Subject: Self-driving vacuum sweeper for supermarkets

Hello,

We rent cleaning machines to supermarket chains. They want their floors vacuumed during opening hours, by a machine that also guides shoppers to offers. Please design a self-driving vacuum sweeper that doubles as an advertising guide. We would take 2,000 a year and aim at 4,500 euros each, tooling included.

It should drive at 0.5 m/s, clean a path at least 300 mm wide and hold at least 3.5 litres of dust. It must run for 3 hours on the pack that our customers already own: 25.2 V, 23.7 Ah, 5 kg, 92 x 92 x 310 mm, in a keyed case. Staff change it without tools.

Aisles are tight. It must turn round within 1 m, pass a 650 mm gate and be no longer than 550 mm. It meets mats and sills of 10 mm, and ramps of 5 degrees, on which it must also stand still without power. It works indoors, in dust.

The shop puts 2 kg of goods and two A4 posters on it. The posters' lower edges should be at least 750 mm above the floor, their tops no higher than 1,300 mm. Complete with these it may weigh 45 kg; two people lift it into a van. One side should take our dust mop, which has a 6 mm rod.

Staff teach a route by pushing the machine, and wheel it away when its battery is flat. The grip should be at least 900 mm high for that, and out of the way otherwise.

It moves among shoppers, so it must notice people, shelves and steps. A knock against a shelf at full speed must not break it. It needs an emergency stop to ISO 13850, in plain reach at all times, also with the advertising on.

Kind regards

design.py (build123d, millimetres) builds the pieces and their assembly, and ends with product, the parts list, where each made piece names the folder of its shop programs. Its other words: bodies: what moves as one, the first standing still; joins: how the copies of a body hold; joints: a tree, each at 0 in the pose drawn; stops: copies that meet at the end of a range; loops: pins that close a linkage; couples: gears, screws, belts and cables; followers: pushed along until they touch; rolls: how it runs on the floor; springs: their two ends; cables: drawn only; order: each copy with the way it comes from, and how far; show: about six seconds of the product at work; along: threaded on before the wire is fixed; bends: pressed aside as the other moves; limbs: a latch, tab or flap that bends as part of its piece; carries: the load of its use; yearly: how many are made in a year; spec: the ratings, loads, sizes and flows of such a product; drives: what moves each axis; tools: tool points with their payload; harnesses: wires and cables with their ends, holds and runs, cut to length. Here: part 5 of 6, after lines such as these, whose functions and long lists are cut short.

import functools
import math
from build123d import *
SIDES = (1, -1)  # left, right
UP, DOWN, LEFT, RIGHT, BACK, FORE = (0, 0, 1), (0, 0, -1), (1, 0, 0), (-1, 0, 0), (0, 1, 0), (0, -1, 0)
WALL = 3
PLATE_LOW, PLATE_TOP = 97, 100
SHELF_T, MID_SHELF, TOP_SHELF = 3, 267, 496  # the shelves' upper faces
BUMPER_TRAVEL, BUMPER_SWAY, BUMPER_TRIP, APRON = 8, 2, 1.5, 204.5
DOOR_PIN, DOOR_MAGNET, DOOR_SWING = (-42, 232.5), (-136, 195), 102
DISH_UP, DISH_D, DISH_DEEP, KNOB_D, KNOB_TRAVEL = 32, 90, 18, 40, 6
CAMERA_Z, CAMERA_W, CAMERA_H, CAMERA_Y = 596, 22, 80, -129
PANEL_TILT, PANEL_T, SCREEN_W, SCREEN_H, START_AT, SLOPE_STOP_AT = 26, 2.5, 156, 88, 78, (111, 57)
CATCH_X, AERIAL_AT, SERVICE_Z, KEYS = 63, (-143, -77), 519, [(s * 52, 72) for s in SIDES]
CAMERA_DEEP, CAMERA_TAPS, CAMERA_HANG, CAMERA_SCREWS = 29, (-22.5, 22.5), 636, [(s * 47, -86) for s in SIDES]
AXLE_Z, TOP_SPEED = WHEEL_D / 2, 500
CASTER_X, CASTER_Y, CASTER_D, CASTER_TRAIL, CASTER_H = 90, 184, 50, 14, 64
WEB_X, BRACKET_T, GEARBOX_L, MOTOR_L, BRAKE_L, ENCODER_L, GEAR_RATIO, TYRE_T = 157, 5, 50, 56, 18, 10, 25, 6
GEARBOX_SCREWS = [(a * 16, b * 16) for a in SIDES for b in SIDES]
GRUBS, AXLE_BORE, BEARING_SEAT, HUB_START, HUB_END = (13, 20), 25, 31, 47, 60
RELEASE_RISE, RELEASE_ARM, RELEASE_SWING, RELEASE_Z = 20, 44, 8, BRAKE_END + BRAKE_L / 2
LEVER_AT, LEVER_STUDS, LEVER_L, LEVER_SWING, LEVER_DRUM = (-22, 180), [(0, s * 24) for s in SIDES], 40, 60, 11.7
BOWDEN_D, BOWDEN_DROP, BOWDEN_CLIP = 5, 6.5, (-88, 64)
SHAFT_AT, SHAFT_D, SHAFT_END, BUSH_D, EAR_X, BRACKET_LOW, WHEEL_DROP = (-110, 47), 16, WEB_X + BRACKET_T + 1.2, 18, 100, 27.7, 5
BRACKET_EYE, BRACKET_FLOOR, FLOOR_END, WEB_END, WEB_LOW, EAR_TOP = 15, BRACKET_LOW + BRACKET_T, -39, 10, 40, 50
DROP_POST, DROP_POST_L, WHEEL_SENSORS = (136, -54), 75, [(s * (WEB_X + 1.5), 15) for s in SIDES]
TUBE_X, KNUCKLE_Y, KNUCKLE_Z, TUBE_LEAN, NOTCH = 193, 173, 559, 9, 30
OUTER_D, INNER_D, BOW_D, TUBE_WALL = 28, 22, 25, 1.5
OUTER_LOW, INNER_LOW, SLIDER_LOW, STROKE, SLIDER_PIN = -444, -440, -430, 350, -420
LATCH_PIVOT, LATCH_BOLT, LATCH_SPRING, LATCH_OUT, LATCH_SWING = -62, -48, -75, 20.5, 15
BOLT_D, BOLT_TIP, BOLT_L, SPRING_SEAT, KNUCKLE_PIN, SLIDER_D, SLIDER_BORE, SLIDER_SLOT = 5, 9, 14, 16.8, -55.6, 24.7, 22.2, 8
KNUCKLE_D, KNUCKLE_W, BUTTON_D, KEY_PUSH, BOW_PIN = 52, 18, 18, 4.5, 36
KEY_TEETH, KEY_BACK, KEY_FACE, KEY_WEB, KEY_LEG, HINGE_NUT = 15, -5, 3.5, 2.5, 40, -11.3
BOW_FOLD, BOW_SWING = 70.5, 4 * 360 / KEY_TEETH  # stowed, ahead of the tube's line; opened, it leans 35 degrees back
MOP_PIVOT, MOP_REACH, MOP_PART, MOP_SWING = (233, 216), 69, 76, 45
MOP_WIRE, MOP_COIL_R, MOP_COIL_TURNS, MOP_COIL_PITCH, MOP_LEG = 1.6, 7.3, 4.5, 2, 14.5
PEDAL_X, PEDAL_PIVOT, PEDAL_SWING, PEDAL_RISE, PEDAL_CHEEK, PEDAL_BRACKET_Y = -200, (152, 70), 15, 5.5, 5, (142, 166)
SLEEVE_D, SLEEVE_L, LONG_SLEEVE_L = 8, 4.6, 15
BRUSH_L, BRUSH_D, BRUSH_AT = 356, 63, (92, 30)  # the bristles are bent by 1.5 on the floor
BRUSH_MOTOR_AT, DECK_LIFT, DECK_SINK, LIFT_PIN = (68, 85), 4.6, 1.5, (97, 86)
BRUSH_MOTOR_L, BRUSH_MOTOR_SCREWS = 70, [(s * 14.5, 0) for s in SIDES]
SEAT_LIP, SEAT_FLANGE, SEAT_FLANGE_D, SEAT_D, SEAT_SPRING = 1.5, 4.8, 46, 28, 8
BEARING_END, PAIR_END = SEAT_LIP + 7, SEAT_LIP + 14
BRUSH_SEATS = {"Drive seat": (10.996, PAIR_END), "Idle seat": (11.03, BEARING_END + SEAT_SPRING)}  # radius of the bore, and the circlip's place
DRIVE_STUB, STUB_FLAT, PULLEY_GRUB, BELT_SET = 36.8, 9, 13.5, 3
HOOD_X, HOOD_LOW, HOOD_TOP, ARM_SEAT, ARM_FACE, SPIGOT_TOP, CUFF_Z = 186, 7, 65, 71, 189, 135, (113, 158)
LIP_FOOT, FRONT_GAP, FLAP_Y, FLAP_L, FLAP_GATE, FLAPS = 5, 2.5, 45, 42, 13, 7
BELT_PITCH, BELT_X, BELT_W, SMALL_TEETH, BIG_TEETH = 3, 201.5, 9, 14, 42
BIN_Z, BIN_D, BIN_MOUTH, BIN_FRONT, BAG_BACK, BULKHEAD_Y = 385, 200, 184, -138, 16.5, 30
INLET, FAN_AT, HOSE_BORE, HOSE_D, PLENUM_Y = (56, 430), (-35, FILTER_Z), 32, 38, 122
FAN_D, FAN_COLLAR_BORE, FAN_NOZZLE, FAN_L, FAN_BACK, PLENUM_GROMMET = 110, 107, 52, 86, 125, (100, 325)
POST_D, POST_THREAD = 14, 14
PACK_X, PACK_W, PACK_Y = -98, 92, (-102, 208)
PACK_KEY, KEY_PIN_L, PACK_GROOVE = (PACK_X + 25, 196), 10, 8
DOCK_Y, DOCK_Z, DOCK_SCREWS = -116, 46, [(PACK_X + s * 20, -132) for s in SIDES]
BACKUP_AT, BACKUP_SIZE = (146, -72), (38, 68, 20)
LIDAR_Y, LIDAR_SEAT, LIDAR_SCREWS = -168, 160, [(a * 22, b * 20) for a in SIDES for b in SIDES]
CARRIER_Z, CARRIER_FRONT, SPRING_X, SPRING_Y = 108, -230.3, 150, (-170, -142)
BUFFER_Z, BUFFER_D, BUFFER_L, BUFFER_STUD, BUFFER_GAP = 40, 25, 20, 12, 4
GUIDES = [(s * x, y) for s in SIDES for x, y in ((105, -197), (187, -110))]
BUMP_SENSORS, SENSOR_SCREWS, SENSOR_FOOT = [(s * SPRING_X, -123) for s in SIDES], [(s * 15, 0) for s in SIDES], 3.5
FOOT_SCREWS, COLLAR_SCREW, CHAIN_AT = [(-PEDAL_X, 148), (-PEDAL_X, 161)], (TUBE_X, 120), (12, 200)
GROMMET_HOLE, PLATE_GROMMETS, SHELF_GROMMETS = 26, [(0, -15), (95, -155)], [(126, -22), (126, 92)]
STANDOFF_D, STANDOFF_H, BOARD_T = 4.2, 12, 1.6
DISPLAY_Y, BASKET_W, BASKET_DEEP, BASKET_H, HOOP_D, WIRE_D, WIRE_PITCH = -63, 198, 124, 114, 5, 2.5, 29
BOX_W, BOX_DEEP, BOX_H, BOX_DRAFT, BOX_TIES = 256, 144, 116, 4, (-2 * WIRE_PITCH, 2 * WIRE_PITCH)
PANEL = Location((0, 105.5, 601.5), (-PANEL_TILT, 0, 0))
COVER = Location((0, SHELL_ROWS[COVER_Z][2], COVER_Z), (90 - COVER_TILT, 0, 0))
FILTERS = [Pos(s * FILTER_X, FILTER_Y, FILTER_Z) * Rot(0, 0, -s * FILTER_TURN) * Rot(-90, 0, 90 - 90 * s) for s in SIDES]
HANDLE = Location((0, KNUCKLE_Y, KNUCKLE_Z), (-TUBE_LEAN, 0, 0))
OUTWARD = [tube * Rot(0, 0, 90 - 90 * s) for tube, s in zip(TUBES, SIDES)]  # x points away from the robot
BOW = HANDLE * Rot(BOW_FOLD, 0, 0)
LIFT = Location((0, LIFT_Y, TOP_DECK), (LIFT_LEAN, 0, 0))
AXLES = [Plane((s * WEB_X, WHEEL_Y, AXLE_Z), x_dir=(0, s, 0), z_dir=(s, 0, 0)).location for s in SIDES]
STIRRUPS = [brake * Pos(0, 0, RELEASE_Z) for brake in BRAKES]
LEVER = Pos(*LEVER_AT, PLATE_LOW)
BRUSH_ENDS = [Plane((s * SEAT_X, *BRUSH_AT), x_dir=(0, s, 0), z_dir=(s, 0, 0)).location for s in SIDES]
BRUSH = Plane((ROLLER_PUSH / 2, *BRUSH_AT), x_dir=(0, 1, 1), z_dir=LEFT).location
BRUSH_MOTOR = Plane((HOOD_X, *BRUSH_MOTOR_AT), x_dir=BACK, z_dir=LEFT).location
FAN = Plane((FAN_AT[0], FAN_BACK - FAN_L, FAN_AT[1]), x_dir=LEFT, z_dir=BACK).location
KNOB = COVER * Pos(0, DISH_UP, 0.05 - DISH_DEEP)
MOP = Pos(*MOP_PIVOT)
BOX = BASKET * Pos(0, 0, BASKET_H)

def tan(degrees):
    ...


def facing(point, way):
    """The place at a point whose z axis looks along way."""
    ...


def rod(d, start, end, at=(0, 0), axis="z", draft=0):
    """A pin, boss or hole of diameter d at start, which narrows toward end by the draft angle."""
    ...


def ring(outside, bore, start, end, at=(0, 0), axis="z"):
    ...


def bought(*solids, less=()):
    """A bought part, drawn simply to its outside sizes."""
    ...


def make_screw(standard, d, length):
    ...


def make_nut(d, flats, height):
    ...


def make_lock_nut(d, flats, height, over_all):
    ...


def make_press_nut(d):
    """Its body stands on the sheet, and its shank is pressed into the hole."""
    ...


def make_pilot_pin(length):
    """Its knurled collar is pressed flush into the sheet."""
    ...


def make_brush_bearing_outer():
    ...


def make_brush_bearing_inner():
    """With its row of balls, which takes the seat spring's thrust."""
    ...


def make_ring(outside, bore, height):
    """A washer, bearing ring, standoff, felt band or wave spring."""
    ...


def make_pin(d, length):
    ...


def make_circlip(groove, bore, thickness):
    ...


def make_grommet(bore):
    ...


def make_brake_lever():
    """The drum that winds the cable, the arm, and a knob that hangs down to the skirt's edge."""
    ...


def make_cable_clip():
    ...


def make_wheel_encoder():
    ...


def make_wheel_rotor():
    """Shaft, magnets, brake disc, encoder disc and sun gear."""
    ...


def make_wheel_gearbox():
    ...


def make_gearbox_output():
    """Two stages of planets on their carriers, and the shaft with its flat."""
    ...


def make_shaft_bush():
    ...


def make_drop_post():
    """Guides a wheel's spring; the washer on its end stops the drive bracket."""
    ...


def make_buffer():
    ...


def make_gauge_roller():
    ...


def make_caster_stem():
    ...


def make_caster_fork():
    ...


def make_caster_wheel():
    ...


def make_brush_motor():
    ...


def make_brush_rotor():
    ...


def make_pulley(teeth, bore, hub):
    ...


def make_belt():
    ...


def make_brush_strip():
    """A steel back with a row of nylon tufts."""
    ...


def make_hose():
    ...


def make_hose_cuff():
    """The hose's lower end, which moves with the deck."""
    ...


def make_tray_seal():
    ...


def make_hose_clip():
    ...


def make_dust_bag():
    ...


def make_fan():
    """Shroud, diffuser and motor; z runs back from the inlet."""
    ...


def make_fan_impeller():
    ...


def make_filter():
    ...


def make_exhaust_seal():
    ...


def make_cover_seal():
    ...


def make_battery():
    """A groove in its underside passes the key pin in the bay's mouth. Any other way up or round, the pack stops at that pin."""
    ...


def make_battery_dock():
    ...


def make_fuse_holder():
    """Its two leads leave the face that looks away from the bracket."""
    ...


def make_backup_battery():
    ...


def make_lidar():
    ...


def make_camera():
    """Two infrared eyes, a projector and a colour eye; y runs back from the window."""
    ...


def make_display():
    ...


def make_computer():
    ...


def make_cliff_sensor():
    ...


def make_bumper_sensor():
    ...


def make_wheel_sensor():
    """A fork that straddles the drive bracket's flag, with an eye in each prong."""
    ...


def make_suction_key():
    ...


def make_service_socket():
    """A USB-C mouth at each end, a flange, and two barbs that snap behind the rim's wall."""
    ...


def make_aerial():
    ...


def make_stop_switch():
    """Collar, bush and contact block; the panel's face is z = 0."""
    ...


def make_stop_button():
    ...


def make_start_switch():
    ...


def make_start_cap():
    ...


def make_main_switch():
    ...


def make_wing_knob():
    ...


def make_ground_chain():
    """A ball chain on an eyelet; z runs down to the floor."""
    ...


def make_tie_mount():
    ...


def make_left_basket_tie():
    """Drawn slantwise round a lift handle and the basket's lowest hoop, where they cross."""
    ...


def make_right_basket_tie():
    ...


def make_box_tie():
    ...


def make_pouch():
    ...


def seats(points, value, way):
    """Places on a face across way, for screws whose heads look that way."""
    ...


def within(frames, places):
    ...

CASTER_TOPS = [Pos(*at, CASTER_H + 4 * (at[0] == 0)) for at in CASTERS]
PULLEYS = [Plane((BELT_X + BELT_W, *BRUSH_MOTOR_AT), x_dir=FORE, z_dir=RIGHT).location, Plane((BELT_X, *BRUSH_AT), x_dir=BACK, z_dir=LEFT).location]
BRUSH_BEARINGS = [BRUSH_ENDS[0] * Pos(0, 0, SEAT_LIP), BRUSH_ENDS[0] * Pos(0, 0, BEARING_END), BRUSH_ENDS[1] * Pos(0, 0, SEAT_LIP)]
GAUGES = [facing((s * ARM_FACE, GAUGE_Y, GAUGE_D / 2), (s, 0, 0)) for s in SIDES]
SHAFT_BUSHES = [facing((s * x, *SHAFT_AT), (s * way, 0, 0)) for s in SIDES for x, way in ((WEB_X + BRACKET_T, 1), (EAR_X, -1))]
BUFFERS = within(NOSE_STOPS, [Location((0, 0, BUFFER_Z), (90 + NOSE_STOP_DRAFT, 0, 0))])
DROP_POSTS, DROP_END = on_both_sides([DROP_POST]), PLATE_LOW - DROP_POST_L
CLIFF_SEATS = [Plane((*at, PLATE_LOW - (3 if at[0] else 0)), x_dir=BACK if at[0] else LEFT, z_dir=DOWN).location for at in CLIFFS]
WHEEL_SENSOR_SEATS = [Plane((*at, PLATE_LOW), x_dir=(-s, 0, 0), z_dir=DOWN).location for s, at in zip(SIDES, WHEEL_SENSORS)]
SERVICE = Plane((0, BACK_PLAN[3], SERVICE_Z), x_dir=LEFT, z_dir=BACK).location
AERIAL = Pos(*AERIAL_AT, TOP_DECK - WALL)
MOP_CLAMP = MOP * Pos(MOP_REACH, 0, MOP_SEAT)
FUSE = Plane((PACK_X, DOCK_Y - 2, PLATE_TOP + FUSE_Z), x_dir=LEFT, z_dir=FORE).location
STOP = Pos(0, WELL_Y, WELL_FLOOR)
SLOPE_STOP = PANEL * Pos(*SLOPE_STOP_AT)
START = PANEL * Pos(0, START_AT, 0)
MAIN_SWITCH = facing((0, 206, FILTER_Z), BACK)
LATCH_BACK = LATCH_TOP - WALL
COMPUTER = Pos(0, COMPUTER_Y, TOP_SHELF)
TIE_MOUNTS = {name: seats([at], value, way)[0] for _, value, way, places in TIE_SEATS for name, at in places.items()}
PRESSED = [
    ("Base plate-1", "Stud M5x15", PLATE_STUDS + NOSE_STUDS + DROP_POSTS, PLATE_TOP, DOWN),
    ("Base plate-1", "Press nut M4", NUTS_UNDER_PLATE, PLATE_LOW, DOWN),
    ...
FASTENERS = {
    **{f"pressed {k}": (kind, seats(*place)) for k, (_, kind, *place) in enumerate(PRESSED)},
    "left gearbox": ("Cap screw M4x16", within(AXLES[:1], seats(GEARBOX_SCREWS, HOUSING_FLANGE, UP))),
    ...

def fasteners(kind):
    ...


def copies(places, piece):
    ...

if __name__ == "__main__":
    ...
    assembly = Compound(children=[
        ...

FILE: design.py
        LEVER * Rot(0, 0, LEVER_SWING / 2) * make_brake_lever(),  # Brake lever-1
        Pos(*BOWDEN_CLIP, PLATE_LOW) * make_cable_clip(),  # Cable clip-1
        *copies(AXLES, make_wheel_encoder()),  # Wheel encoder
        *copies(AXLES, make_wheel_rotor()),  # Wheel rotor
        *copies(AXLES, make_wheel_gearbox()),  # Wheel gearbox
        *copies(AXLES, make_gearbox_output()),  # Gearbox output
        *copies(within(AXLES, [Pos(0, 0, BEARING_SEAT + z) for z in (0, 8)]), make_ring(28, 17.6, 8)),  # Axle bearing outer
        *copies(within(AXLES, [Pos(0, 0, BEARING_SEAT + z) for z in (0, 8)]), make_ring(17.1, 12, 8)),  # Axle bearing inner
        *copies(within(AXLES, [Pos(0, 0, HUB_START)]), make_circlip(29.4, 24.6, 1.2)),  # Circlip
        *copies(within(AXLES, [Pos(0, 0, HUB_END)]), make_ring(18, 6.4, 1.6)),  # Hub washer
        *copies(SHAFT_BUSHES, make_shaft_bush()),  # Shaft bush
        *copies(seats(DROP_POSTS, DROP_END, UP), make_drop_post()),  # Drop post
        *copies(BUFFERS, make_buffer()),  # Buffer
        *copies(GAUGES, make_gauge_roller()),  # Gauge roller
        *copies(CASTER_TOPS, make_caster_stem()),  # Caster stem
        *copies(CASTER_TOPS, make_caster_fork()),  # Caster fork
        *copies(within(CASTER_TOPS, [Pos(0, CASTER_TRAIL, CASTER_D / 2 - CASTER_H)]), make_caster_wheel()),  # Caster wheel
        BRUSH_MOTOR * make_brush_motor(),  # Brush motor-1
        BRUSH_MOTOR * make_brush_rotor(),  # Brush rotor-1
        PULLEYS[0] * make_pulley(SMALL_TEETH, 5, 14),  # Motor pulley-1
        PULLEYS[1] * make_pulley(BIG_TEETH, 8, 18),  # Brush pulley-1
        Location() * make_belt(),  # Belt-1
        *copies([BRUSH * Rot(0, 0, a) for a in range(0, 360, 90)], make_brush_strip()),  # Brush strip
        *copies(BRUSH_BEARINGS, make_brush_bearing_outer()),  # Brush bearing outer
        *copies(BRUSH_BEARINGS, make_brush_bearing_inner()),  # Brush bearing inner
        BRUSH_ENDS[1] * Pos(0, 0, BEARING_END) * make_ring(21.5, 17.5, SEAT_SPRING),  # Seat spring-1
        *copies([end * Pos(0, 0, z) for end, (_, z) in zip(BRUSH_ENDS, BRUSH_SEATS.values())], make_circlip(23, 19, 1)),  # Seat circlip
        Location() * make_hose(),  # Hose-1
        Location() * make_hose_cuff(),  # Hose cuff-1
        Location() * make_tray_seal(),  # Tray seal-1
        *copies(seats([INLET], BULKHEAD_Y + 6, BACK) + [Location((INLET[0], BRUSH_AT[0], CUFF_Z[0] + 7), -90)], make_hose_clip()),  # Hose clip
        Location() * make_dust_bag(),  # Dust bag-1
        FAN * make_fan(),  # Fan-1
        FAN * make_fan_impeller(),  # Fan impeller-1
        *copies(FILTERS, make_filter()),  # Filter
        Location() * make_exhaust_seal(),  # Exhaust seal-1
        Location() * make_cover_seal(),  # Cover seal-1
        Pos(PACK_X, 0, PLATE_TOP) * make_battery(),  # Battery-1
        Pos(PACK_X, DOCK_Y, PLATE_TOP) * make_battery_dock(),  # Battery dock-1
        FUSE * make_fuse_holder(),  # Fuse holder-1
        Pos(*BACKUP_AT, PLATE_TOP) * make_backup_battery(),  # Backup battery-1
        Pos(0, LIDAR_Y, LIDAR_SEAT) * make_lidar(),  # Lidar-1
        Pos(0, CAMERA_Y, CAMERA_Z) * make_camera(),  # Camera-1
        PANEL * make_display(),  # Display-1
        COMPUTER * make_computer(),  # Computer-1
        AERIAL * make_aerial(),  # Aerial-1
        SERVICE * make_service_socket(),  # Service socket-1
        *copies([PANEL * Pos(*at) for at in KEYS], make_suction_key()),  # Suction key
        *copies(CLIFF_SEATS, make_cliff_sensor()),  # Cliff sensor
        *copies(WHEEL_SENSOR_SEATS, make_wheel_sensor()),  # Wheel sensor
        *copies([Pos(*at, PLATE_TOP) for at in BUMP_SENSORS], make_bumper_sensor()),  # Bumper sensor
        *copies([STOP, SLOPE_STOP], make_stop_switch()),  # Stop switch
        *copies([STOP, SLOPE_STOP], make_stop_button()),  # Stop button
        START * make_start_switch(),  # Start switch-1
        START * make_start_cap(),  # Start cap-1
        MAIN_SWITCH * make_main_switch(),  # Main switch-1
        *copies([STOP * Pos(0, 0, -WALL - 3), START * Pos(0, 0, -PANEL_T - 3), SLOPE_STOP * Pos(0, 0, -PANEL_T - WALL - 3)], make_nut(22, 26, 3)),  # Panel nut M22
        MAIN_SWITCH * Pos(0, 0, -WALL - 3) * make_nut(19, 22, 3),  # Panel nut M19-1
        MOP_CLAMP * Pos(0, 0, 13) * make_wing_knob(),  # Wing knob-1
        MOP * Pos(0, 0, MOP_PART) * Rot(180, 0, 0) * bought(ring(6, 5, -8, 0)),  # Insert-1
        Pos(*CHAIN_AT, PLATE_LOW) * Rot(0, 180, 0) * make_ground_chain(),  # Ground chain-1
        Pos(*DOOR_PIN, PLATE_LOW) * make_pin(3, 100),  # Door pin-1
        *copies(seats([DOOR_MAGNET], 213.7, BACK), bought(rod(8, 0, 3))),  # Door magnet
        *copies(within(OUTWARD, seats([(LATCH_OUT, LATCH_BOLT)], -10, BACK)), make_pin(2, 20)),  # Bolt pin
        *copies(within(OUTWARD, seats([(LATCH_OUT, LATCH_PIVOT)], -10, BACK)), make_pin(2, 20)),  # Latch pin
        *copies(within(OUTWARD, seats([(0, KNUCKLE_PIN)], -11, LEFT)), make_pin(4, 22)),  # Knuckle pin
        *copies(within(OUTWARD, seats([(0, SLIDER_PIN)], -12, LEFT)), make_pin(4, 24)),  # Slider pin
        *copies([BOW * facing((s * TUBE_X - 12, 0, BOW_PIN), LEFT) for s in SIDES], make_pin(4, 24)),  # Bow pin
        *copies(within(OUTWARD, [Pos(0, 0, INNER_LOW)]), make_ring(INNER_D + 4, INNER_D, SLIDER_LOW - INNER_LOW)),  # Felt band
        *copies(seats(PLATE_GROMMETS, PLATE_LOW, UP) + [Pos(*at, z - SHELF_T) for z in (MID_SHELF, TOP_SHELF) for at in SHELF_GROMMETS], make_grommet(21)),  # Grommet
        *copies(seats([PLENUM_GROMMET], PLENUM_Y, BACK), make_grommet(10)),  # Sealing grommet
        *copies(TIE_MOUNTS.values(), make_tie_mount()),  # Tie mount
        LIFT * make_left_basket_tie(),  # Left basket tie-1
        LIFT * make_right_basket_tie(),  # Right basket tie-1
        *copies([BOX * Pos(x, WIRE_PITCH) for x in BOX_TIES], make_box_tie()),  # Box tie
        BOX * Pos(-62, -22, 2) * make_pouch(),  # Curry pack-1
        BOX * Pos(62, -22, 2) * make_pouch(),  # Hayashi pack-1
        *copies(fasteners("Standoff"), make_ring(STANDOFF_D, 3, STANDOFF_H)),  # Standoff
        *copies(fasteners("Thin nut M8"), make_nut(8, 13, 4)),  # Thin nut M8
        *copies(fasteners("Press nut M4"), make_press_nut(4)),  # Press nut M4
        *copies(fasteners("Press nut M5"), make_press_nut(5)),  # Press nut M5
        *copies(fasteners("Stud M3x10"), bought(rod(3, 0, 10))),  # Stud M3x10
        *copies(fasteners("Stud M5x15"), bought(rod(5, 0, 15))),  # Stud M5x15
        *copies(fasteners("Pilot pin"), make_pilot_pin(20)),  # Pilot pin
        *copies(fasteners("Key pin"), make_pilot_pin(KEY_PIN_L)),  # Key pin
        *copies(fasteners("Lock nut M3"), make_lock_nut(3, 5.5, 2.4, 4)),  # Lock nut M3
        *copies(fasteners("Lock nut M5"), make_lock_nut(5, 8, 4.7, 6.2)),  # Lock nut M5
        *copies(fasteners("Lock nut M6"), make_lock_nut(6, 10, 5.2, 7)),  # Lock nut M6
        *copies(fasteners("Nut M3"), make_nut(3, 5.5, 2.4)),  # Nut M3
        *copies(fasteners("Washer M5"), make_ring(10, 5.3, 1)),  # Washer M5
        *copies(fasteners("Wide washer M5"), make_ring(15, 5.3, 1.2)),  # Wide washer M5
        *copies(fasteners("Cap screw M4x16"), make_screw("ISO4762", 4, 16)),  # Cap screw M4x16
        *copies(fasteners("Screw M3x6"), make_screw("ISO7380", 3, 6)),  # Screw M3x6
        *copies(fasteners("Screw M3x8"), make_screw("ISO7380", 3, 8)),  # Screw M3x8
        *copies(fasteners("Screw M4x10"), make_screw("ISO7380", 4, 10)),  # Screw M4x10
        *copies(fasteners("Bar screw, thread lock"), make_screw("ISO7380", 4, 10)),  # Bar screw, thread lock
        *copies(fasteners("Screw M4x8"), make_screw("ISO7380", 4, 8)),  # Screw M4x8
        *copies(fasteners("Screw M5x12"), make_screw("ISO7380", 5, 12)),  # Screw M5x12
        *copies(fasteners("Screw M5x20"), make_screw("ISO7380", 5, 20)),  # Screw M5x20
        *copies(fasteners("Screw M5x25"), make_screw("ISO7380", 5, 25)),  # Screw M5x25
        *copies(fasteners("Screw M5x30"), make_screw("ISO7380", 5, 30)),  # Screw M5x30
        *copies(fasteners("Screw M5x40"), make_screw("ISO7380", 5, 40)),  # Screw M5x40
        *copies(fasteners("Screw M6x12"), make_screw("ISO7380", 6, 12)),  # Screw M6x12
        *copies(fasteners("Screw M6x16"), make_screw("ISO7380", 6, 16)),  # Screw M6x16
        *copies(fasteners("Set screw M3x4"), make_screw("ISO4026", 3, 4)),  # Set screw M3x4
        *copies(fasteners("Set screw M4x5"), make_screw("ISO4026", 4, 5)),  # Set screw M4x5
        *copies(fasteners("Countersunk screw 2.9x9.5"), make_screw("ISO7050", 2.9, 9.5)),  # Countersunk screw 2.9x9.5
        *copies(fasteners("Tapping screw 2.9x8"), make_screw("TAPPING", 2.9, 8)),  # Tapping screw 2.9x8
        *copies(fasteners("Tapping screw 2.9x9.5"), make_screw("TAPPING", 2.9, 9.5)),  # Tapping screw 2.9x9.5
        *copies(fasteners("Tapping screw 3.9x10"), make_screw("TAPPING", 3.9, 10)),  # Tapping screw 3.9x10
        *copies(fasteners("Tapping screw 3.9x13"), make_screw("TAPPING", 3.9, 13)),  # Tapping screw 3.9x13
    ])


# ---------------------------------------------------------------- Pieces

def made(folder, material, finish, **more):
    return {"folder": folder, "material": material, "finish": finish, **more}


def unit(name, grams, finish, **more):
    return {"bought": name, "grams": grams, "finish": finish, **more}


def tapped(d, start, end):
    return {"male": False, "d": d, "pitch": {3: 0.5, 4: 0.7, 5: 0.8, 8: 1.25}.get(d, 1), "from": start, "to": end}


def panel_thread(d, length):
    return {**tapped(d, (0, 0, 0), (0, 0, -length)), "male": True}


DARK, WHITE, BLUE, GLOW, TUBE_GREY = "#30323a plastic", "#eceef2 plastic", "#1673d6 plastic", "#3d9bff plastic", "#30323a paint"
GEARMOTOR = "brushless gear motor 24 V 80 W, 4000 rpm, planetary gearbox 25:1, spring-applied brake 0.15 N m with hand release, Hall sensors and encoder"
CABLE_LEVER = "Bowden cable control lever with two detents, 12 mm pull"
HOSE = "polyurethane stretch hose with cuff, 32 bore"
ROLLER_MOTOR = "brushless motor 24 V 50 W, 4000 rpm, Hall sensors"
BLOWER = "brushless vacuum fan motor 24 V 250 W with soft-start driver"
CASTER = "swivel castor 50 mm, M8 stem, ball races"
STOP_UNIT, START_UNIT = "emergency stop switch 22 mm, 2 NC, 30 V 3 A, turn to release", "push button 22 mm, 30 V 1 A"

PIECES = {
    "Base plate": made("base_plate", "mild steel S235", "black paint"),
    "Mid shelf": made("mid_shelf", "mild steel S235", "black paint"),
    "Top shelf": made("top_shelf", "galvanised steel DX51D", "zinc steel"),
    "Lower post": made("lower_post", "mild steel S235", "zinc steel"),
    "Upper post": made("upper_post", "mild steel S235", "zinc steel"),
    "Caster bracket": made("caster_bracket", "galvanised steel DX51D", "zinc steel"),
    "Lidar bracket": made("lidar_bracket", "galvanised steel DX51D", "zinc steel"),
    "Battery bay": made("battery_bay", "galvanised steel DX51D", "zinc steel"),
    "Pack latch": made("pack_latch", "PA6-GF30", BLUE),
    "Door plate": made("door_plate", "galvanised steel DX51D", "zinc steel"),
    "Dock bracket": made("dock_bracket", "galvanised steel DX51D", "zinc steel"),
    "Battery strap": made("battery_strap", "galvanised steel DX51D", "zinc steel"),
    "Tube stay": made("tube_stay", "galvanised steel DX51D", "zinc steel"),
    "Camera bracket": made("camera_bracket", "galvanised steel DX51D", "zinc steel"),
    "Bumper carrier": made("bumper_carrier", "galvanised steel DX51D", "zinc steel"),
    "Bumper rail": made("bumper_rail", "aluminium 6061-T6", "aluminium"),
    "Nose stop": made("nose_stop", "PA6-GF30", "black plastic"),
    "Guide bush": made("guide_bush", "acetal (POM)", "white plastic"),
    "Spring stop": made("spring_stop", "galvanised steel DX51D", "zinc steel"),
    "Flank stop": made("flank_stop", "galvanised steel DX51D", "zinc steel"),
    "Left drive bracket": made("left_drive_bracket", "mild steel S235", "zinc steel"),
    "Right drive bracket": made("right_drive_bracket", "mild steel S235", "zinc steel"),
    "Shaft hanger": made("shaft_hanger", "galvanised steel DX51D", "zinc steel"),
    "Cross shaft": made("cross_shaft", "stainless steel 303", "stainless steel"),
    "Shaft spacer": made("shaft_spacer", "aluminium 6063-T6", "aluminium"),
    "Bearing housing": made("bearing_housing", "aluminium 6061-T6", "aluminium"),
    "Axle": made("axle", "steel C45", "blackened steel"),
    "Wheel hub": made("wheel_hub", "PA6-GF30", "black plastic"),
    "Tyre": made("tyre", "TPU", "#34363b rubber"),
    "Wheel cap": made("wheel_cap", "ABS", DARK),
    "Brush hood": made("brush_hood", "ABS", "grey plastic"),
    "Sole plate": made("sole_plate", "stainless steel 304", "stainless steel"),
    "Front sole": made("front_sole", "stainless steel 304", "stainless steel"),
    "Rear lip": made("rear_lip", "rubber EPDM", "black rubber"),
    "Side lip": made("side_lip", "rubber EPDM", "black rubber"),
    "Front lip": made("front_lip", "rubber EPDM", "black rubber"),
    "Dirt tray": made("dirt_tray", "PP", BLUE),
    "Motor arm": made("motor_arm", "galvanised steel DX51D", "zinc steel"),
    "Lift arm": made("lift_arm", "galvanised steel DX51D", "zinc steel"),
    "Deck bar": made("deck_bar", "aluminium 6063-T6", "aluminium"),
    "Deck pivot": made("deck_pivot", "brass C360", "brass"),
    "Pivot sleeve": made("pivot_sleeve", "brass C360", "brass"),
    "Long sleeve": made("long_sleeve", "brass C360", "brass"),
    "Brush core": made("brush_core", "aluminium 6063-T6", "aluminium"),
    "Drive stub": made("drive_stub", "stainless steel 303", "stainless steel"),
    "Idle stub": made("idle_stub", "stainless steel 303", "stainless steel"),
    "Drive seat": made("drive_seat", "aluminium 6061-T6", "aluminium"),
    "Idle seat": made("idle_seat", "aluminium 6061-T6", "aluminium"),
    "Belt guard": made("belt_guard", "ABS", "black plastic"),
    "Pedal": made("pedal", "PA6-GF30", BLUE),
    "Pedal bracket": made("pedal_bracket", "aluminium 6063-T6", "aluminium"),
    "Bin": made("bin", "ABS", "grey plastic"),
    "Bin gasket": made("bin_gasket", "foam", "black foam"),
    "Fan gasket": made("fan_gasket", "foam", "black foam"),
    "Fan pad": made("fan_pad", "rubber EPDM", "black rubber"),
    "Fan collar": made("fan_collar", "foam", "dark grey foam"),
    "Bulkhead": made("bulkhead", "galvanised steel DX51D", "zinc steel"),
    "Exhaust housing": made("exhaust_housing", "PC-ABS", "black plastic"),
    "Fan strap": made("fan_strap", "galvanised steel DX51D", "zinc steel"),
    "Power board": made("power_board", "FR4", "green"),
    "Motion board": made("motion_board", "FR4", "green"),
    "Driver board": made("driver_board", "FR4", "green"),
    "Top board": made("top_board", "FR4", "green"),
    "Light board": made("light_board", "FR4", "green"),
    "Bumper front": made("bumper_front", "ABS", DARK),
    "Left bumper": made("left_bumper", "ABS", DARK),
    "Right bumper": made("right_bumper", "ABS", DARK),
    "Left cover": made("left_cover", "ABS", DARK),
    "Right cover": made("right_cover", "ABS", DARK),
    "Rear cover": made("rear_cover", "ABS", DARK),
    "Rest pad": made("rest_pad", "rubber EPDM", "#3a3c42 rubber"),
    "Port flap": made("port_flap", "TPU", "#30323a rubber"),
    "Battery door": made("battery_door", "PC-ABS V0", DARK),
    "Lidar deck": made("lidar_deck", "ABS", "#0d0e13 plastic"),
    "Front shell": made("front_shell", "ABS", WHITE),
    "Rear shell": made("rear_shell", "ABS", WHITE),
    "Bin cover": made("bin_cover", "ABS", WHITE),
    "Bin knob": made("bin_knob", "ABS", WHITE),
    "Bin latch": made("bin_latch", "PA6-GF30", "black plastic"),
    "Knob seal": made("knob_seal", "felt", "grey felt"),
    "Cover hook": made("cover_hook", "galvanised steel DX51D", "zinc steel"),
    "Filter cover": made("filter_cover", "ABS", WHITE),
    "Filter seal": made("filter_seal", "foam", "white foam"),
    "Left light guide": made("left_light_guide", "PC", GLOW),
    "Right light guide": made("right_light_guide", "PC", GLOW),
    "Rear light guide": made("rear_light_guide", "PC", GLOW),
    "Top cover": made("top_cover", "PC-ABS", DARK),
    "Display panel": made("display_panel", "PC", "#0d0e13 plastic"),
    "Camera bezel": made("camera_bezel", "ABS", "chrome"),
    "Camera window": made("camera_window", "acrylic", "#0d0e13 plastic"),
    "Bow catch": made("bow_catch", "TPU", BLUE),
    "Aerial window": made("aerial_window", "PC", "black plastic"),
    "Left lift front": made("left_lift_front", "PA6-GF30", DARK),
    "Left lift rear": made("left_lift_rear", "PA6-GF30", DARK),
    "Right lift front": made("right_lift_front", "PA6-GF30", DARK),
    "Right lift rear": made("right_lift_rear", "PA6-GF30", DARK),
    "Left lift core": made("left_lift_core", "mild steel S235", "zinc steel"),
    "Right lift core": made("right_lift_core", "mild steel S235", "zinc steel"),
    "Lift stay": made("lift_stay", "galvanised steel DX51D", "zinc steel"),
    "Outer tube": made("outer_tube", "aluminium 6063-T6", TUBE_GREY),
    "Tube foot": made("tube_foot", "PA6-GF30", "black plastic"),
    "Inner tube": made("inner_tube", "aluminium 6063-T6", "aluminium"),
    "Tube slider": made("tube_slider", "acetal (POM)", "white plastic"),
    "Left collar": made("left_collar", "PA6-GF30", DARK),
    "Right collar": made("right_collar", "PA6-GF30", DARK),
    "Tube latch": made("tube_latch", "PA6-GF30", BLUE),
    "Latch bolt": made("latch_bolt", "stainless steel 303", "stainless steel"),
    "Left knuckle": made("left_knuckle", "PA6-GF30", DARK),
    "Right knuckle": made("right_knuckle", "PA6-GF30", DARK),
    "Left bow end": made("left_bow_end", "PA6-GF30", DARK),
    "Right bow end": made("right_bow_end", "PA6-GF30", DARK),
    "Lock key": made("lock_key", "PA6-GF30", "black plastic"),
    "Lock button": made("lock_button", "ABS", BLUE),
    "Bow": made("bow", "aluminium 6063-T6", TUBE_GREY),
    "Mop bracket": made("mop_bracket", "PA6-GF30", "black plastic"),
    "Mop arm": made("mop_arm", "PA6-GF30", "black plastic"),
    "Mop cap": made("mop_cap", "PA6-GF30", "black plastic"),
    "Mop spring": made("mop_spring", "spring steel", "steel"),
    "Bumper spring": made("bumper_spring", "spring steel", "steel"),
    "Knob spring": made("knob_spring", "spring steel", "steel"),
    "Latch spring": made("latch_spring", "spring steel", "steel"),
    "Key spring": made("key_spring", "spring steel", "steel"),
    "Wheel spring": made("wheel_spring", "spring steel", "steel"),
    "Basket hoop": made("basket_hoop", "mild steel S235", "black paint"),
    "Short wire": made("short_wire", "mild steel S235", "black paint"),
    "Long wire": made("long_wire", "mild steel S235", "black paint"),
    "Goods box": made("goods_box", "HIPS", WHITE),
    "Poster stay": made("poster_stay", "aluminium 5052-H32", "aluminium"),
    "Poster": made("poster", "card", "#ead9cb card"),
    "Price card": made("price_card", "card", "white card"),
    "Note card": made("note_card", "card", "white card"),
    "Eye": made("eye", "card", "black card"),
    "Eyebrow": made("eyebrow", "card", "black card"),
    "Notice": made("notice", "card", "#1478dc card"),
    "Wheel motor": unit(GEARMOTOR, 520, "black paint"),
    "Wheel brake": unit(GEARMOTOR, 150, "blackened steel"),
    "Brake stirrup": unit(GEARMOTOR, 12, "zinc steel"),
    "Lever base": unit(CABLE_LEVER, 25, "black plastic"),
    "Brake lever": unit(CABLE_LEVER, 12, BLUE),
    "Cable clip": unit("self-adhesive cable clip for 5 mm", 1, "white plastic", material="PA6"),
    "Wheel encoder": unit(GEARMOTOR, 30, "black plastic"),
    "Wheel rotor": unit(GEARMOTOR, 150, "steel"),
    "Wheel gearbox": unit(GEARMOTOR, 480, "steel", threads=[tapped(4, (*p, 0), (*p, -10)) for p in GEARBOX_SCREWS]),
    "Gearbox output": unit(GEARMOTOR, 170, "steel"),
    "Axle bearing outer": unit("sealed ball bearing 6001-2RS", 15, "steel"),
    "Axle bearing inner": unit("sealed ball bearing 6001-2RS", 7, "steel"),
    "Circlip": unit("circlip DIN 472 28 x 1.2", 2, "blackened steel", material="spring steel", flexible=True),
    "Hub washer": unit("washer ISO 7093 M6", 3, "zinc steel"),
    "Shaft bush": unit("flanged polymer plain bearing 16 x 18 x 6", 0.8, "dark grey plastic"),
    "Drop post": unit("hexagon standoff, steel, M5 x 75, tapped at both ends", 28, "zinc steel",
                      threads=[tapped(5, (0, 0, 0), (0, 0, POST_THREAD)), tapped(5, (0, 0, DROP_POST_L), (0, 0, DROP_POST_L - POST_THREAD))]),
    "Buffer": unit("rubber buffer 25 x 20 with M6 x 12 stud, 70 Shore A, 190 N/mm", 22, "black rubber", material="rubber",
                   threads=[{**tapped(6, (0, 0, 0), (0, 0, -BUFFER_STUD)), "male": True}]),
    "Bumper foam": unit("self-adhesive EPDM foam strip 170 x 20, 100 kPa at half thickness", 190, "dark grey foam", material="foam"),
    "Gauge roller": unit("nylon wheel 30 x 14, plain bore 8", 10, "white plastic"),
    "Caster stem": unit(CASTER, 35, "zinc steel", threads=[{**tapped(8, (0, 0, 0), (0, 0, 16)), "male": True}]),
    "Caster fork": unit(CASTER, 70, "zinc steel"),
    "Caster wheel": unit(CASTER, 50, "dark grey rubber"),
    "Brush motor": unit(ROLLER_MOTOR, 370, "black paint", threads=[tapped(3, (*p, 0), (*p, -5)) for p in BRUSH_MOTOR_SCREWS]),
    "Brush rotor": unit(ROLLER_MOTOR, 130, "steel"),
    "Motor pulley": unit("timing pulley HTD 3M, 14 teeth, 5 bore", 5, "aluminium", threads=[tapped(3, (0, -7, PULLEY_GRUB), (0, -2, PULLEY_GRUB))]),
    "Brush pulley": unit("timing pulley HTD 3M, 42 teeth, 8 bore", 42, "aluminium", threads=[tapped(3, (0, -9, PULLEY_GRUB), (0, -3.5, PULLEY_GRUB))]),
    "Belt": unit("timing belt HTD 207-3M-9", 5, "black rubber", material="rubber"),
    "Brush strip": unit("nylon strip brush 356 x 24, steel back", 35, "black plastic"),
    "Brush bearing outer": unit("sealed ball bearing 608-2RS", 8, "steel"),
    "Brush bearing inner": unit("sealed ball bearing 608-2RS", 4, "steel"),
    "Seat spring": unit("crest-to-crest wave spring with shim ends for a 22 bore, 15 free, 20 N at 8, 2.5 solid", 2, "steel"),
    "Seat circlip": unit("circlip DIN 472 22 x 1", 1, "blackened steel", material="spring steel", flexible=True),
    "Hose": unit(HOSE, 90, "grey rubber", material="TPU", tube=HOSE_D),
    "Hose cuff": unit(HOSE, 10, "grey rubber", material="TPU"),
    "Tray seal": unit("self-adhesive EPDM foam strip 3 x 4", 1, "black foam", material="foam"),
    "Hose clip": unit("worm-drive hose clip DIN 3017 25-40", 11, "zinc steel"),
    "Dust bag": unit("paper dust bag 4.0 L with rubber-lipped collar", 35, "#e6dcc3 card", material="felt"),
    "Fan": unit(BLOWER, 780, "aluminium"),
    "Fan impeller": unit(BLOWER, 220, "aluminium"),
    "Filter": unit("HEPA filter, round, 89 x 18, with a soft rim", 30, "grey felt", material="felt"),
    "Exhaust seal": unit("self-adhesive EPDM foam strip 3 x 4", 3, "black foam", material="foam"),
    "Cover seal": unit("self-adhesive soft polyurethane foam tape 6 x 3", 1, "black foam", material="foam"),
    "Battery": unit("lithium-ion battery pack 25.2 V 23.7 Ah in a keyed hard case, with protection board and thermistor", 5000, "black plastic"),
    "Battery dock": unit("blind-mate battery connector, 2 poles, 40 A", 30, "black plastic", threads=[tapped(3, (s * 18, 0, DOCK_Z), (s * 18, 7, DOCK_Z)) for s in SIDES]),
    "Fuse holder": unit("covered blade fuse holder 32 V with AWG12 leads and a 20 A fuse", 20, "black plastic"),
    "Backup battery": unit("lithium-ion battery 3.6 V 5 Ah with protection and thermistor", 100, "blue plastic"),
    "Lidar": unit("2D lidar, 270 degrees, 5 V 2.5 W, USB", 250, "#08080a plastic", threads=[tapped(3, (*p, 0), (*p, 7)) for p in LIDAR_SCREWS]),
    "Camera": unit("2D/3D depth camera, 5 V 3.5 W, USB", 75, "#08080a plastic", threads=[tapped(3, (0, CAMERA_DEEP, z), (0, CAMERA_DEEP - 6, z)) for z in CAMERA_TAPS]),
    "Display": unit("7 inch touch display, 5 V 3 W, USB-C", 230, "#a9c8ea plastic"),
    "Computer": unit("fanless navigation computer with LTE modem, 12 V 20 W", 550, "aluminium"),
    "Aerial": unit("self-adhesive LTE aerial 40 x 16 with coax lead and SMA plug", 4, "black plastic"),
    "Service socket": unit("snap-in USB-C panel coupler", 3, "black plastic"),
    "Suction key": unit("self-adhesive membrane key 18 x 14 with leads, 30 V 0.1 A", 1, "#0d0e13 plastic"),
    "Cliff sensor": unit("infrared distance sensor 5 V 0.1 W", 5, "black plastic"),
    "Wheel sensor": unit("slotted optical sensor 5 V 0.1 W, slot 10 mm", 4, "black plastic"),
    "Bumper sensor": unit("slotted optical sensor 5 V 0.1 W", 4, "black plastic"),
    "Stop switch": unit(STOP_UNIT, 45, "yellow plastic", threads=[panel_thread(22, 14)]),
    "Stop button": unit(STOP_UNIT, 12, "#d3242c plastic"),
    "Start switch": unit(START_UNIT, 30, "chrome", threads=[panel_thread(22, 14)]),
    "Start cap": unit(START_UNIT, 2, BLUE),
    "Main switch": unit("latching push switch 19 mm, 36 V 5 A", 20, "#0f7a5c plastic", threads=[panel_thread(19, 12)]),
    "Panel nut M22": unit("panel nut M22 x 1", 5, "zinc steel", threads=[tapped(22, (0, 0, 0), (0, 0, 3))]),
    "Panel nut M19": unit("panel nut M19 x 1", 4, "zinc steel", threads=[tapped(19, (0, 0, 0), (0, 0, 3))]),
    "Wing knob": unit("wing knob M5", 6, "black plastic", threads=[tapped(5, (0, 0, 0), (0, 0, 11))]),
    "Insert": {"bought": "INSERT M5x8"},
    "Ground chain": unit("grounding ball chain with eyelet", 5, "steel"),
    "Door pin": unit("hinge pin with knurled end, stainless, 3 x 100", 6, "steel"),
    "Door magnet": {"bought": "MAGNET 8x3"},
    "Bolt pin": unit("centre-grooved pin ISO 8742 2 x 20", 0.5, "steel"),
    "Latch pin": unit("centre-grooved pin ISO 8742 2 x 20", 0.5, "steel"),
    "Knuckle pin": unit("spring pin ISO 8752 4 x 22", 1, "steel"),
    "Slider pin": unit("spring pin ISO 8752 4 x 24", 1, "steel"),
    "Bow pin": unit("spring pin ISO 8752 4 x 24", 1, "steel"),
    "Felt band": unit("self-adhesive felt strip 10 x 2", 0.3, "grey felt", material="felt"),
    "Grommet": unit("rubber grommet for a 26 hole in 3 mm", 4, "black rubber", material="rubber"),
    "Sealing grommet": unit("rubber membrane grommet for a 26 hole in 3 mm", 4, "black rubber", material="rubber"),
    "Tie mount": unit("self-adhesive cable tie mount 19 x 19", 1, "white plastic", material="PA6"),
    "Left basket tie": unit("nylon cable tie 2.5 x 250", 1, "white plastic", material="PA6", flexible=True),
    "Right basket tie": unit("nylon cable tie 2.5 x 250", 1, "white plastic", material="PA6", flexible=True),
    "Box tie": unit("nylon cable tie 2.5 x 100", 1, "white plastic", material="PA6", flexible=True),
    "Curry pack": unit("pouch of curry roux", 500, "white plastic", prop=True),
    "Hayashi pack": unit("pouch of hayashi roux", 500, "#7a1626 plastic", prop=True),
    "Standoff": {"bought": "STANDOFF M3x12"},
    "Thin nut M8": {"bought": "ISO4035 M8"},
    "Press nut M4": {"bought": "CLINCH M4"},
    "Press nut M5": unit("hardened press-in nut M5, hexagon 8 x 4, for a 6.5 hole", 1.3, "zinc steel", threads=[tapped(5, (0, 0, 4), (0, 0, -0.9))]),
    "Stud M3x10": {"bought": "STUD M3x10"},
    "Stud M5x15": {"bought": "STUD M5x15"},
    "Pilot pin": unit("self-clinching pilot pin 6 x 20", 4, "zinc steel"),
    "Key pin": unit("self-clinching pilot pin 6 x 10", 2, "zinc steel"),
    "Lock nut M3": {"bought": "ISO10511 M3"},
    "Lock nut M5": {"bought": "ISO7040 M5"},
    "Lock nut M6": {"bought": "ISO7040 M6"},
    "Nut M3": {"bought": "ISO4032 M3"},
    "Washer M5": {"bought": "ISO7089 M5"},
    "Wide washer M5": unit("washer ISO 7093 M5", 1.5, "zinc steel"),
    "Cap screw M4x16": {"bought": "ISO4762 M4x16"},
    "Screw M3x6": {"bought": "ISO7380 M3x6"},
    "Screw M3x8": {"bought": "ISO7380 M3x8"},
    "Screw M4x10": {"bought": "ISO7380 M4x10"},
    "Bar screw, thread lock": {"bought": "ISO7380 M4x10"},  # with a dry nylon patch, which is harmless beside the ABS hood
    "Screw M4x8": {"bought": "ISO7380 M4x8"},
    "Screw M5x12": {"bought": "ISO7380 M5x12"},
    "Screw M5x20": {"bought": "ISO7380 M5x20"},
    "Screw M5x25": {"bought": "ISO7380 M5x25"},
    "Screw M5x30": {"bought": "ISO7380 M5x30"},
    "Screw M5x40": {"bought": "ISO7380 M5x40"},
    "Screw M6x12": {"bought": "ISO7380 M6x12"},
    "Screw M6x16": {"bought": "ISO7380 M6x16"},
    "Set screw M3x4": {"bought": "ISO4026 M3x4"},
    "Set screw M4x5": {"bought": "ISO4026 M4x5"},
    "Countersunk screw 2.9x9.5": unit("countersunk tapping screw ISO 7050 2.9 x 9.5", 0.4, "stainless steel",
                                      threads=[{"male": True, "d": 2.9, "pitch": -1.1, "from": (0, 0, -1.5), "to": (0, 0, -9.5)}]),
    "Tapping screw 2.9x8": {"bought": "TAPPING 2.9x8"},
    "Tapping screw 2.9x9.5": {"bought": "TAPPING 2.9x9.5"},
    "Tapping screw 3.9x10": {"bought": "TAPPING 3.9x10"},
    "Tapping screw 3.9x13": {"bought": "TAPPING 3.9x13"},
}


def one(*pieces, n=1):
    """Copy n of each piece."""
    return [f"{piece}-{n}" for piece in pieces]


def each(piece, count):
    return [f"{piece}-{n}" for n in range(1, count + 1)]


def fixing(*uses):
    """The copies of the fasteners for those uses."""
    names, counts = {}, {}
    for use, (kind, places) in FASTENERS.items():
        names[use] = [f"{kind}-{counts.get(kind, 0) + n}" for n in range(1, len(places) + 1)]
        counts[kind] = counts.get(kind, 0) + len(places)
    return [name for use in uses for name in names[use]]


def pressed_into(sheet):
    return fixing(*(f"pressed {k}" for k, row in enumerate(PRESSED) if row[0] == sheet))


def spot(frame, x=0, y=0, z=0):
    return tuple((frame * Pos(x, y, z)).position)


def aim(frame, way=UP):
    return tuple((frame * Pos(*way)).position - frame.position)


# ---------------------------------------------------------------- What moves

HANDS = [(1, "left", 1), (2, "right", -1)]  # copy, name, side
CASTER_NAMES = ["left caster", "right caster", "nose caster"]


def axle_bearings(race, n):
    return [f"Axle bearing {race}-{2 * n - k}" for k in (1, 0)]


def shaft_bushes(n):
    return [f"Shaft bush-{2 * n - k}" for k in (1, 0)]

BODIES = {
    "chassis": one("Base plate"),
    "deck": one("Brush hood", "Sole plate", "Front sole", "Rear lip", "Dirt tray", "Tray seal", "Motor arm", "Lift arm", "Deck bar", "Brush motor", "Belt", "Belt guard", "Drive seat", "Idle seat", "Seat spring")
    + ["Hose cuff-1", "Hose clip-2"] + each("Front lip", FLAPS) + each("Side lip", 2) + each("Long sleeve", 3) + each("Brush bearing outer", 3) + each("Seat circlip", 2) + pressed_into("Motor arm-1") + pressed_into("Lift arm-1")
    + fixing("deck arms", "deck bar", "brush seats", "sole", "brush motor", "guard", "lift pin", "gauge washers", "gauge screws", "gauge nuts"),
    "roller": one("Brush core", "Drive stub", "Idle stub", "Brush pulley") + each("Brush strip", 4) + each("Brush bearing inner", 3) + fixing("pulleys")[1:],
    "brush rotor": one("Brush rotor", "Motor pulley") + fixing("pulleys")[:1],
    "impeller": one("Fan impeller"),
    "pedal": one("Pedal"),
    "brake lever": one("Brake lever"),
    "bumper": one("Bumper carrier", "Bumper front", "Bumper rail", "Bumper foam", "Left bumper", "Right bumper") + pressed_into("Bumper carrier-1") + fixing("bumper"),
    "door": one("Battery door", "Door magnet"),
    "mop arm": one("Mop arm", "Mop cap", "Wing knob") + fixing("mop clamp"),
    "bin latch": one("Bin knob", "Bin latch") + fixing("knob"),
    "stop button": one("Stop button"),
    "slope stop button": one("Stop button", n=2),
    "port flap": one("Port flap"),
    "tubes": one("Left knuckle", "Right knuckle") + [copy for n in (1, 2) for copy in one("Inner tube", "Tube slider", "Slider pin", "Felt band", "Knuckle pin", n=n)]
    + fixing("hinge bolts", "hinge nuts"),
    "bow": one("Bow", "Left bow end", "Right bow end") + each("Bow pin", 2),
}


def joint(name, kind, on, moves, at, axis, travel=None, **more):
    return {"name": name, "type": kind, "on": on, "moves": moves, "at": at, "axis": axis, **({"range": travel} if travel else {}), **more}


JOINTS = [
    joint("brush height", "hinge", "chassis", "deck", (0, *SHAFT_AT), LEFT, [-DECK_SINK, DECK_LIFT]),  # below 0 it follows a hollow in the floor
    joint("roller brush", "hinge", "deck", "roller", spot(BRUSH), LEFT),
    joint("brush rotor", "hinge", "deck", "brush rotor", spot(BRUSH_MOTOR), LEFT),
    joint("fan", "hinge", "chassis", "impeller", spot(FAN), BACK),
    joint("pedal", "hinge", "chassis", "pedal", (PEDAL_X, *PEDAL_PIVOT), RIGHT, [-PEDAL_RISE, PEDAL_SWING], holds_by="hand"),
    joint("brake release", "hinge", "chassis", "brake lever", spot(LEVER, z=-BOWDEN_DROP), DOWN, [0, LEVER_SWING], holds_by=one("Lever base", "Brake lever")),
    joint("bumper", "slide", "chassis", "bumper", (0, GUIDES[0][1], CARRIER_Z), BACK, [0, BUMPER_TRAVEL]),
    joint("battery door", "hinge", "chassis", "door", (*DOOR_PIN, PLATE_TOP), DOWN, [0, DOOR_SWING]),
    joint("mop arm", "hinge", "chassis", "mop arm", (*MOP_PIVOT, MOP_PART), UP, [0, MOP_SWING]),
    joint("bin latch", "slide", "chassis", "bin latch", spot(KNOB), aim(COVER, FORE), [0, KNOB_TRAVEL]),
    joint("stop button", "slide", "chassis", "stop button", spot(STOP), DOWN, [0, 4], holds_by=one("Stop switch", "Stop button")),
    joint("slope stop button", "slide", "chassis", "slope stop button", spot(SLOPE_STOP), aim(SLOPE_STOP, DOWN), [0, 4], holds_by=one("Stop switch", "Stop button", n=2)),
    joint("port flap", "slide", "chassis", "port flap", spot(SERVICE), BACK, [0, 30], loose=True),
    joint("handle slide", "slide", "chassis", "tubes", spot(HANDLE), aim(HANDLE), [0, STROKE], holds_by=one("Felt band", "Outer tube"),
          after={"left latch": LATCH_SWING, "right latch": LATCH_SWING}),  # the latch bolts hold both ends of the stroke, the felt only what lies between
    joint("handle tilt", "hinge", "tubes", "bow", spot(HANDLE), RIGHT, [0, BOW_SWING], holds_by=one("Lock key", "Left bow end"),
          after={"left key": KEY_PUSH, "right key": KEY_PUSH}),
]
STOPS = [
    *({"joint": "pedal", "at": at, "between": one("Pedal", "Base plate")} for at in (-PEDAL_RISE, PEDAL_SWING)),
    *({"joint": "bumper", "at": at, "between": one("Bumper carrier", "Guide bush")} for at in (0, BUMPER_TRAVEL)),
    *({"joint": "mop arm", "at": at, "between": one("Mop arm", "Mop bracket")} for at in (0, MOP_SWING)),
    *({"joint": "bin latch", "at": at, "between": one("Bin knob", "Bin cover")} for at in (0, KNOB_TRAVEL)),
    {"joint": "handle slide", "at": 0, "between": one("Left knuckle", "Left collar")},
    {"joint": "handle slide", "at": STROKE, "between": one("Tube slider", "Left collar")},
    *({"joint": "handle tilt", "at": at, "between": one("Left bow end", "Left knuckle")} for at in (0, BOW_SWING)),
]
LOOPS = []
COUPLES = [{"follows": "brush rotor", "drive": "roller brush", "between": one("Motor pulley", "Brush pulley"), "belt": "Belt-1"}]
DRIVES = [
    {"joint": "roller brush", "by": one("Brush motor", "Brush rotor"), "rated": 0.33, "peak": 0.66, "speed": 7800},
    {"joint": "fan", "by": one("Fan", "Fan impeller"), "rated": 0.08, "peak": 0.12, "speed": 132000},
]
RETURNS = [
    {"copy": "Knob spring-1", "from": ["chassis", spot(COVER, 0, -36, LATCH_BACK + 1.5)], "to": ["bin latch", spot(COVER, 0, -14, LATCH_BACK + 1.5)]},
    {"copy": "Mop spring-1", "from": ["chassis", spot(MOP, MOP_LEG, MOP_COIL_R, MOP_PART + 1.2 + MOP_COIL_TURNS * MOP_COIL_PITCH)], "to": ["mop arm", spot(MOP, MOP_LEG, -MOP_COIL_R, MOP_PART + 1.2)]},
]
# The sheath pushes the right stirrup and the wire pulls the left one, so the two close on each other and share the pull
SHEATH = [["chassis", spot(LEVER, -LEVER_DRUM, -24, -BOWDEN_DROP), FORE], ["chassis", (*BOWDEN_CLIP, PLATE_LOW - BOWDEN_DROP), FORE],
          ["right stirrup", spot(STIRRUPS[1], RELEASE_ARM, 0, 1.5), LEFT]]
BOWDEN = [
    {"d": BOWDEN_D, "finish": "black plastic", "through": SHEATH},
    {"d": 1.5, "finish": "steel", "through": [["brake lever", spot(LEVER, -LEVER_DRUM, 0, -BOWDEN_DROP), FORE], *SHEATH, ["left stirrup", spot(STIRRUPS[0], RELEASE_ARM), LEFT]]},
]
for n, hand, side in HANDS:
    axle, tube, bracket = AXLES[n - 1], OUTWARD[n - 1], f"{hand.title()} drive bracket-1"
    BODIES[f"{hand} drive"] = ([bracket, *one("Bearing housing", "Circlip", "Wheel gearbox", "Wheel motor", "Wheel brake", "Wheel encoder", n=n)] + axle_bearings("outer", n)
                               + shaft_bushes(n) + fixing(f"{hand} gearbox"))
    BODIES[f"{hand} wheel"] = one("Axle", "Gearbox output", "Wheel hub", "Tyre", "Wheel cap", "Hub washer", n=n) + axle_bearings("inner", n) + fixing(f"{hand} axle") + [fixing("hubs")[n - 1]]
    BODIES[f"{hand} rotor"] = one("Wheel rotor", n=n)
    BODIES[f"{hand} stirrup"] = one("Brake stirrup", n=n)
    BODIES[f"{hand} gauge roller"] = one("Gauge roller", n=n)
    BODIES[f"{hand} latch"] = one("Tube latch", n=n)
    BODIES[f"{hand} bolt"] = one("Latch bolt", "Bolt pin", n=n)
    BODIES[f"{hand} key"] = one("Lock key", "Lock button", n=n)
    JOINTS += [
        joint(f"{hand} wheel drop", "hinge", "chassis", f"{hand} drive", (side * WEB_X, *SHAFT_AT), RIGHT, [0, WHEEL_DROP]),
        joint(f"{hand} wheel", "hinge", f"{hand} drive", f"{hand} wheel", spot(axle, z=HUB_START), LEFT),
        joint(f"{hand} rotor", "hinge", f"{hand} drive", f"{hand} rotor", spot(axle, z=-GEARBOX_L), LEFT),
        joint(f"{hand} stirrup", "hinge", f"{hand} drive", f"{hand} stirrup", spot(STIRRUPS[n - 1]), aim(STIRRUPS[n - 1], BACK), [0, RELEASE_SWING]),
        joint(f"{hand} gauge roller", "hinge", "deck", f"{hand} gauge roller", spot(GAUGES[n - 1], z=LONG_SLEEVE_L / 2), LEFT),
        joint(f"{hand} latch", "hinge", "chassis", f"{hand} latch", spot(tube, LATCH_OUT, 0, LATCH_PIVOT), aim(tube, BACK), [0, LATCH_SWING]),
        joint(f"{hand} bolt", "slide", "chassis", f"{hand} bolt", spot(tube, LATCH_OUT, 0, LATCH_BOLT), (side, 0, 0), [0, (LATCH_BOLT - LATCH_PIVOT) * tan(LATCH_SWING)]),
        joint(f"{hand} key", "slide", "tubes", f"{hand} key", spot(tube), (-side, 0, 0), [0, KEY_PUSH]),
    ]
    STOPS += [{"joint": f"{hand} wheel drop", "at": at, "between": [bracket, stop]} for at, stop in ((0, "Base plate-1"), (WHEEL_DROP, fixing("drop washers")[n - 1]))]
    LOOPS.append({"between": [f"{hand} latch", f"{hand} bolt"], "type": "slot", "at": spot(tube, LATCH_OUT, 0, LATCH_BOLT), "axis": aim(tube, BACK), "along": aim(tube)})
    COUPLES.append({"follows": f"{hand} rotor", "drive": f"{hand} wheel", "ratio": GEAR_RATIO, "between": one("Wheel rotor", "Gearbox output", n=n), "unit": True})
    COUPLES.append({"follows": f"{hand} stirrup", "drive": "brake release", "ratio": RELEASE_SWING / LEVER_SWING, "cable": True})
    DRIVES.append({"joint": f"{hand} wheel", "by": one("Wheel motor", "Gearbox output", n=n), "rated": 3.75, "peak": 7.5, "speed": round(math.degrees(TOP_SPEED / AXLE_Z)), "brake": True})
    RETURNS += [
        {"copy": f"Wheel spring-{n}", "from": [f"{hand} drive", (*DROP_POSTS[n - 1], BRACKET_FLOOR)], "to": ["chassis", (*DROP_POSTS[n - 1], PLATE_LOW)]},
        {"copy": f"Bumper spring-{n}", "from": ["bumper", (side * SPRING_X, SPRING_Y[0], CARRIER_Z + 1)], "to": ["chassis", (side * SPRING_X, SPRING_Y[1], CARRIER_Z + 1)]},
        {"copy": f"Latch spring-{n}", "from": ["chassis", spot(tube, SPRING_SEAT, 0, LATCH_SPRING)], "to": [f"{hand} latch", spot(tube, 26, 0, LATCH_SPRING)]},
        {"copy": f"Key spring-{n}", "from": ["tubes", spot(tube, WALL - KNUCKLE_W)], "to": [f"{hand} key", spot(tube, KEY_FACE - KEY_WEB)]},
    ]
for n, (name, top) in enumerate(zip(CASTER_NAMES, CASTER_TOPS), 1):
    BODIES |= {name: one("Caster fork", n=n), f"{name} wheel": one("Caster wheel", n=n)}
    JOINTS += [joint(name, "hinge", "chassis", name, spot(top), UP),
               joint(f"{name} wheel", "hinge", name, f"{name} wheel", spot(top, 0, CASTER_TRAIL, CASTER_D / 2 - CASTER_H), LEFT)]


# ---------------------------------------------------------------- What is joined

def joined(how, base, *others):
    return [[other, base, how] for other in others]


MOUNTS = dict(zip(TIE_MOUNTS, each("Tie mount", len(TIE_MOUNTS))))
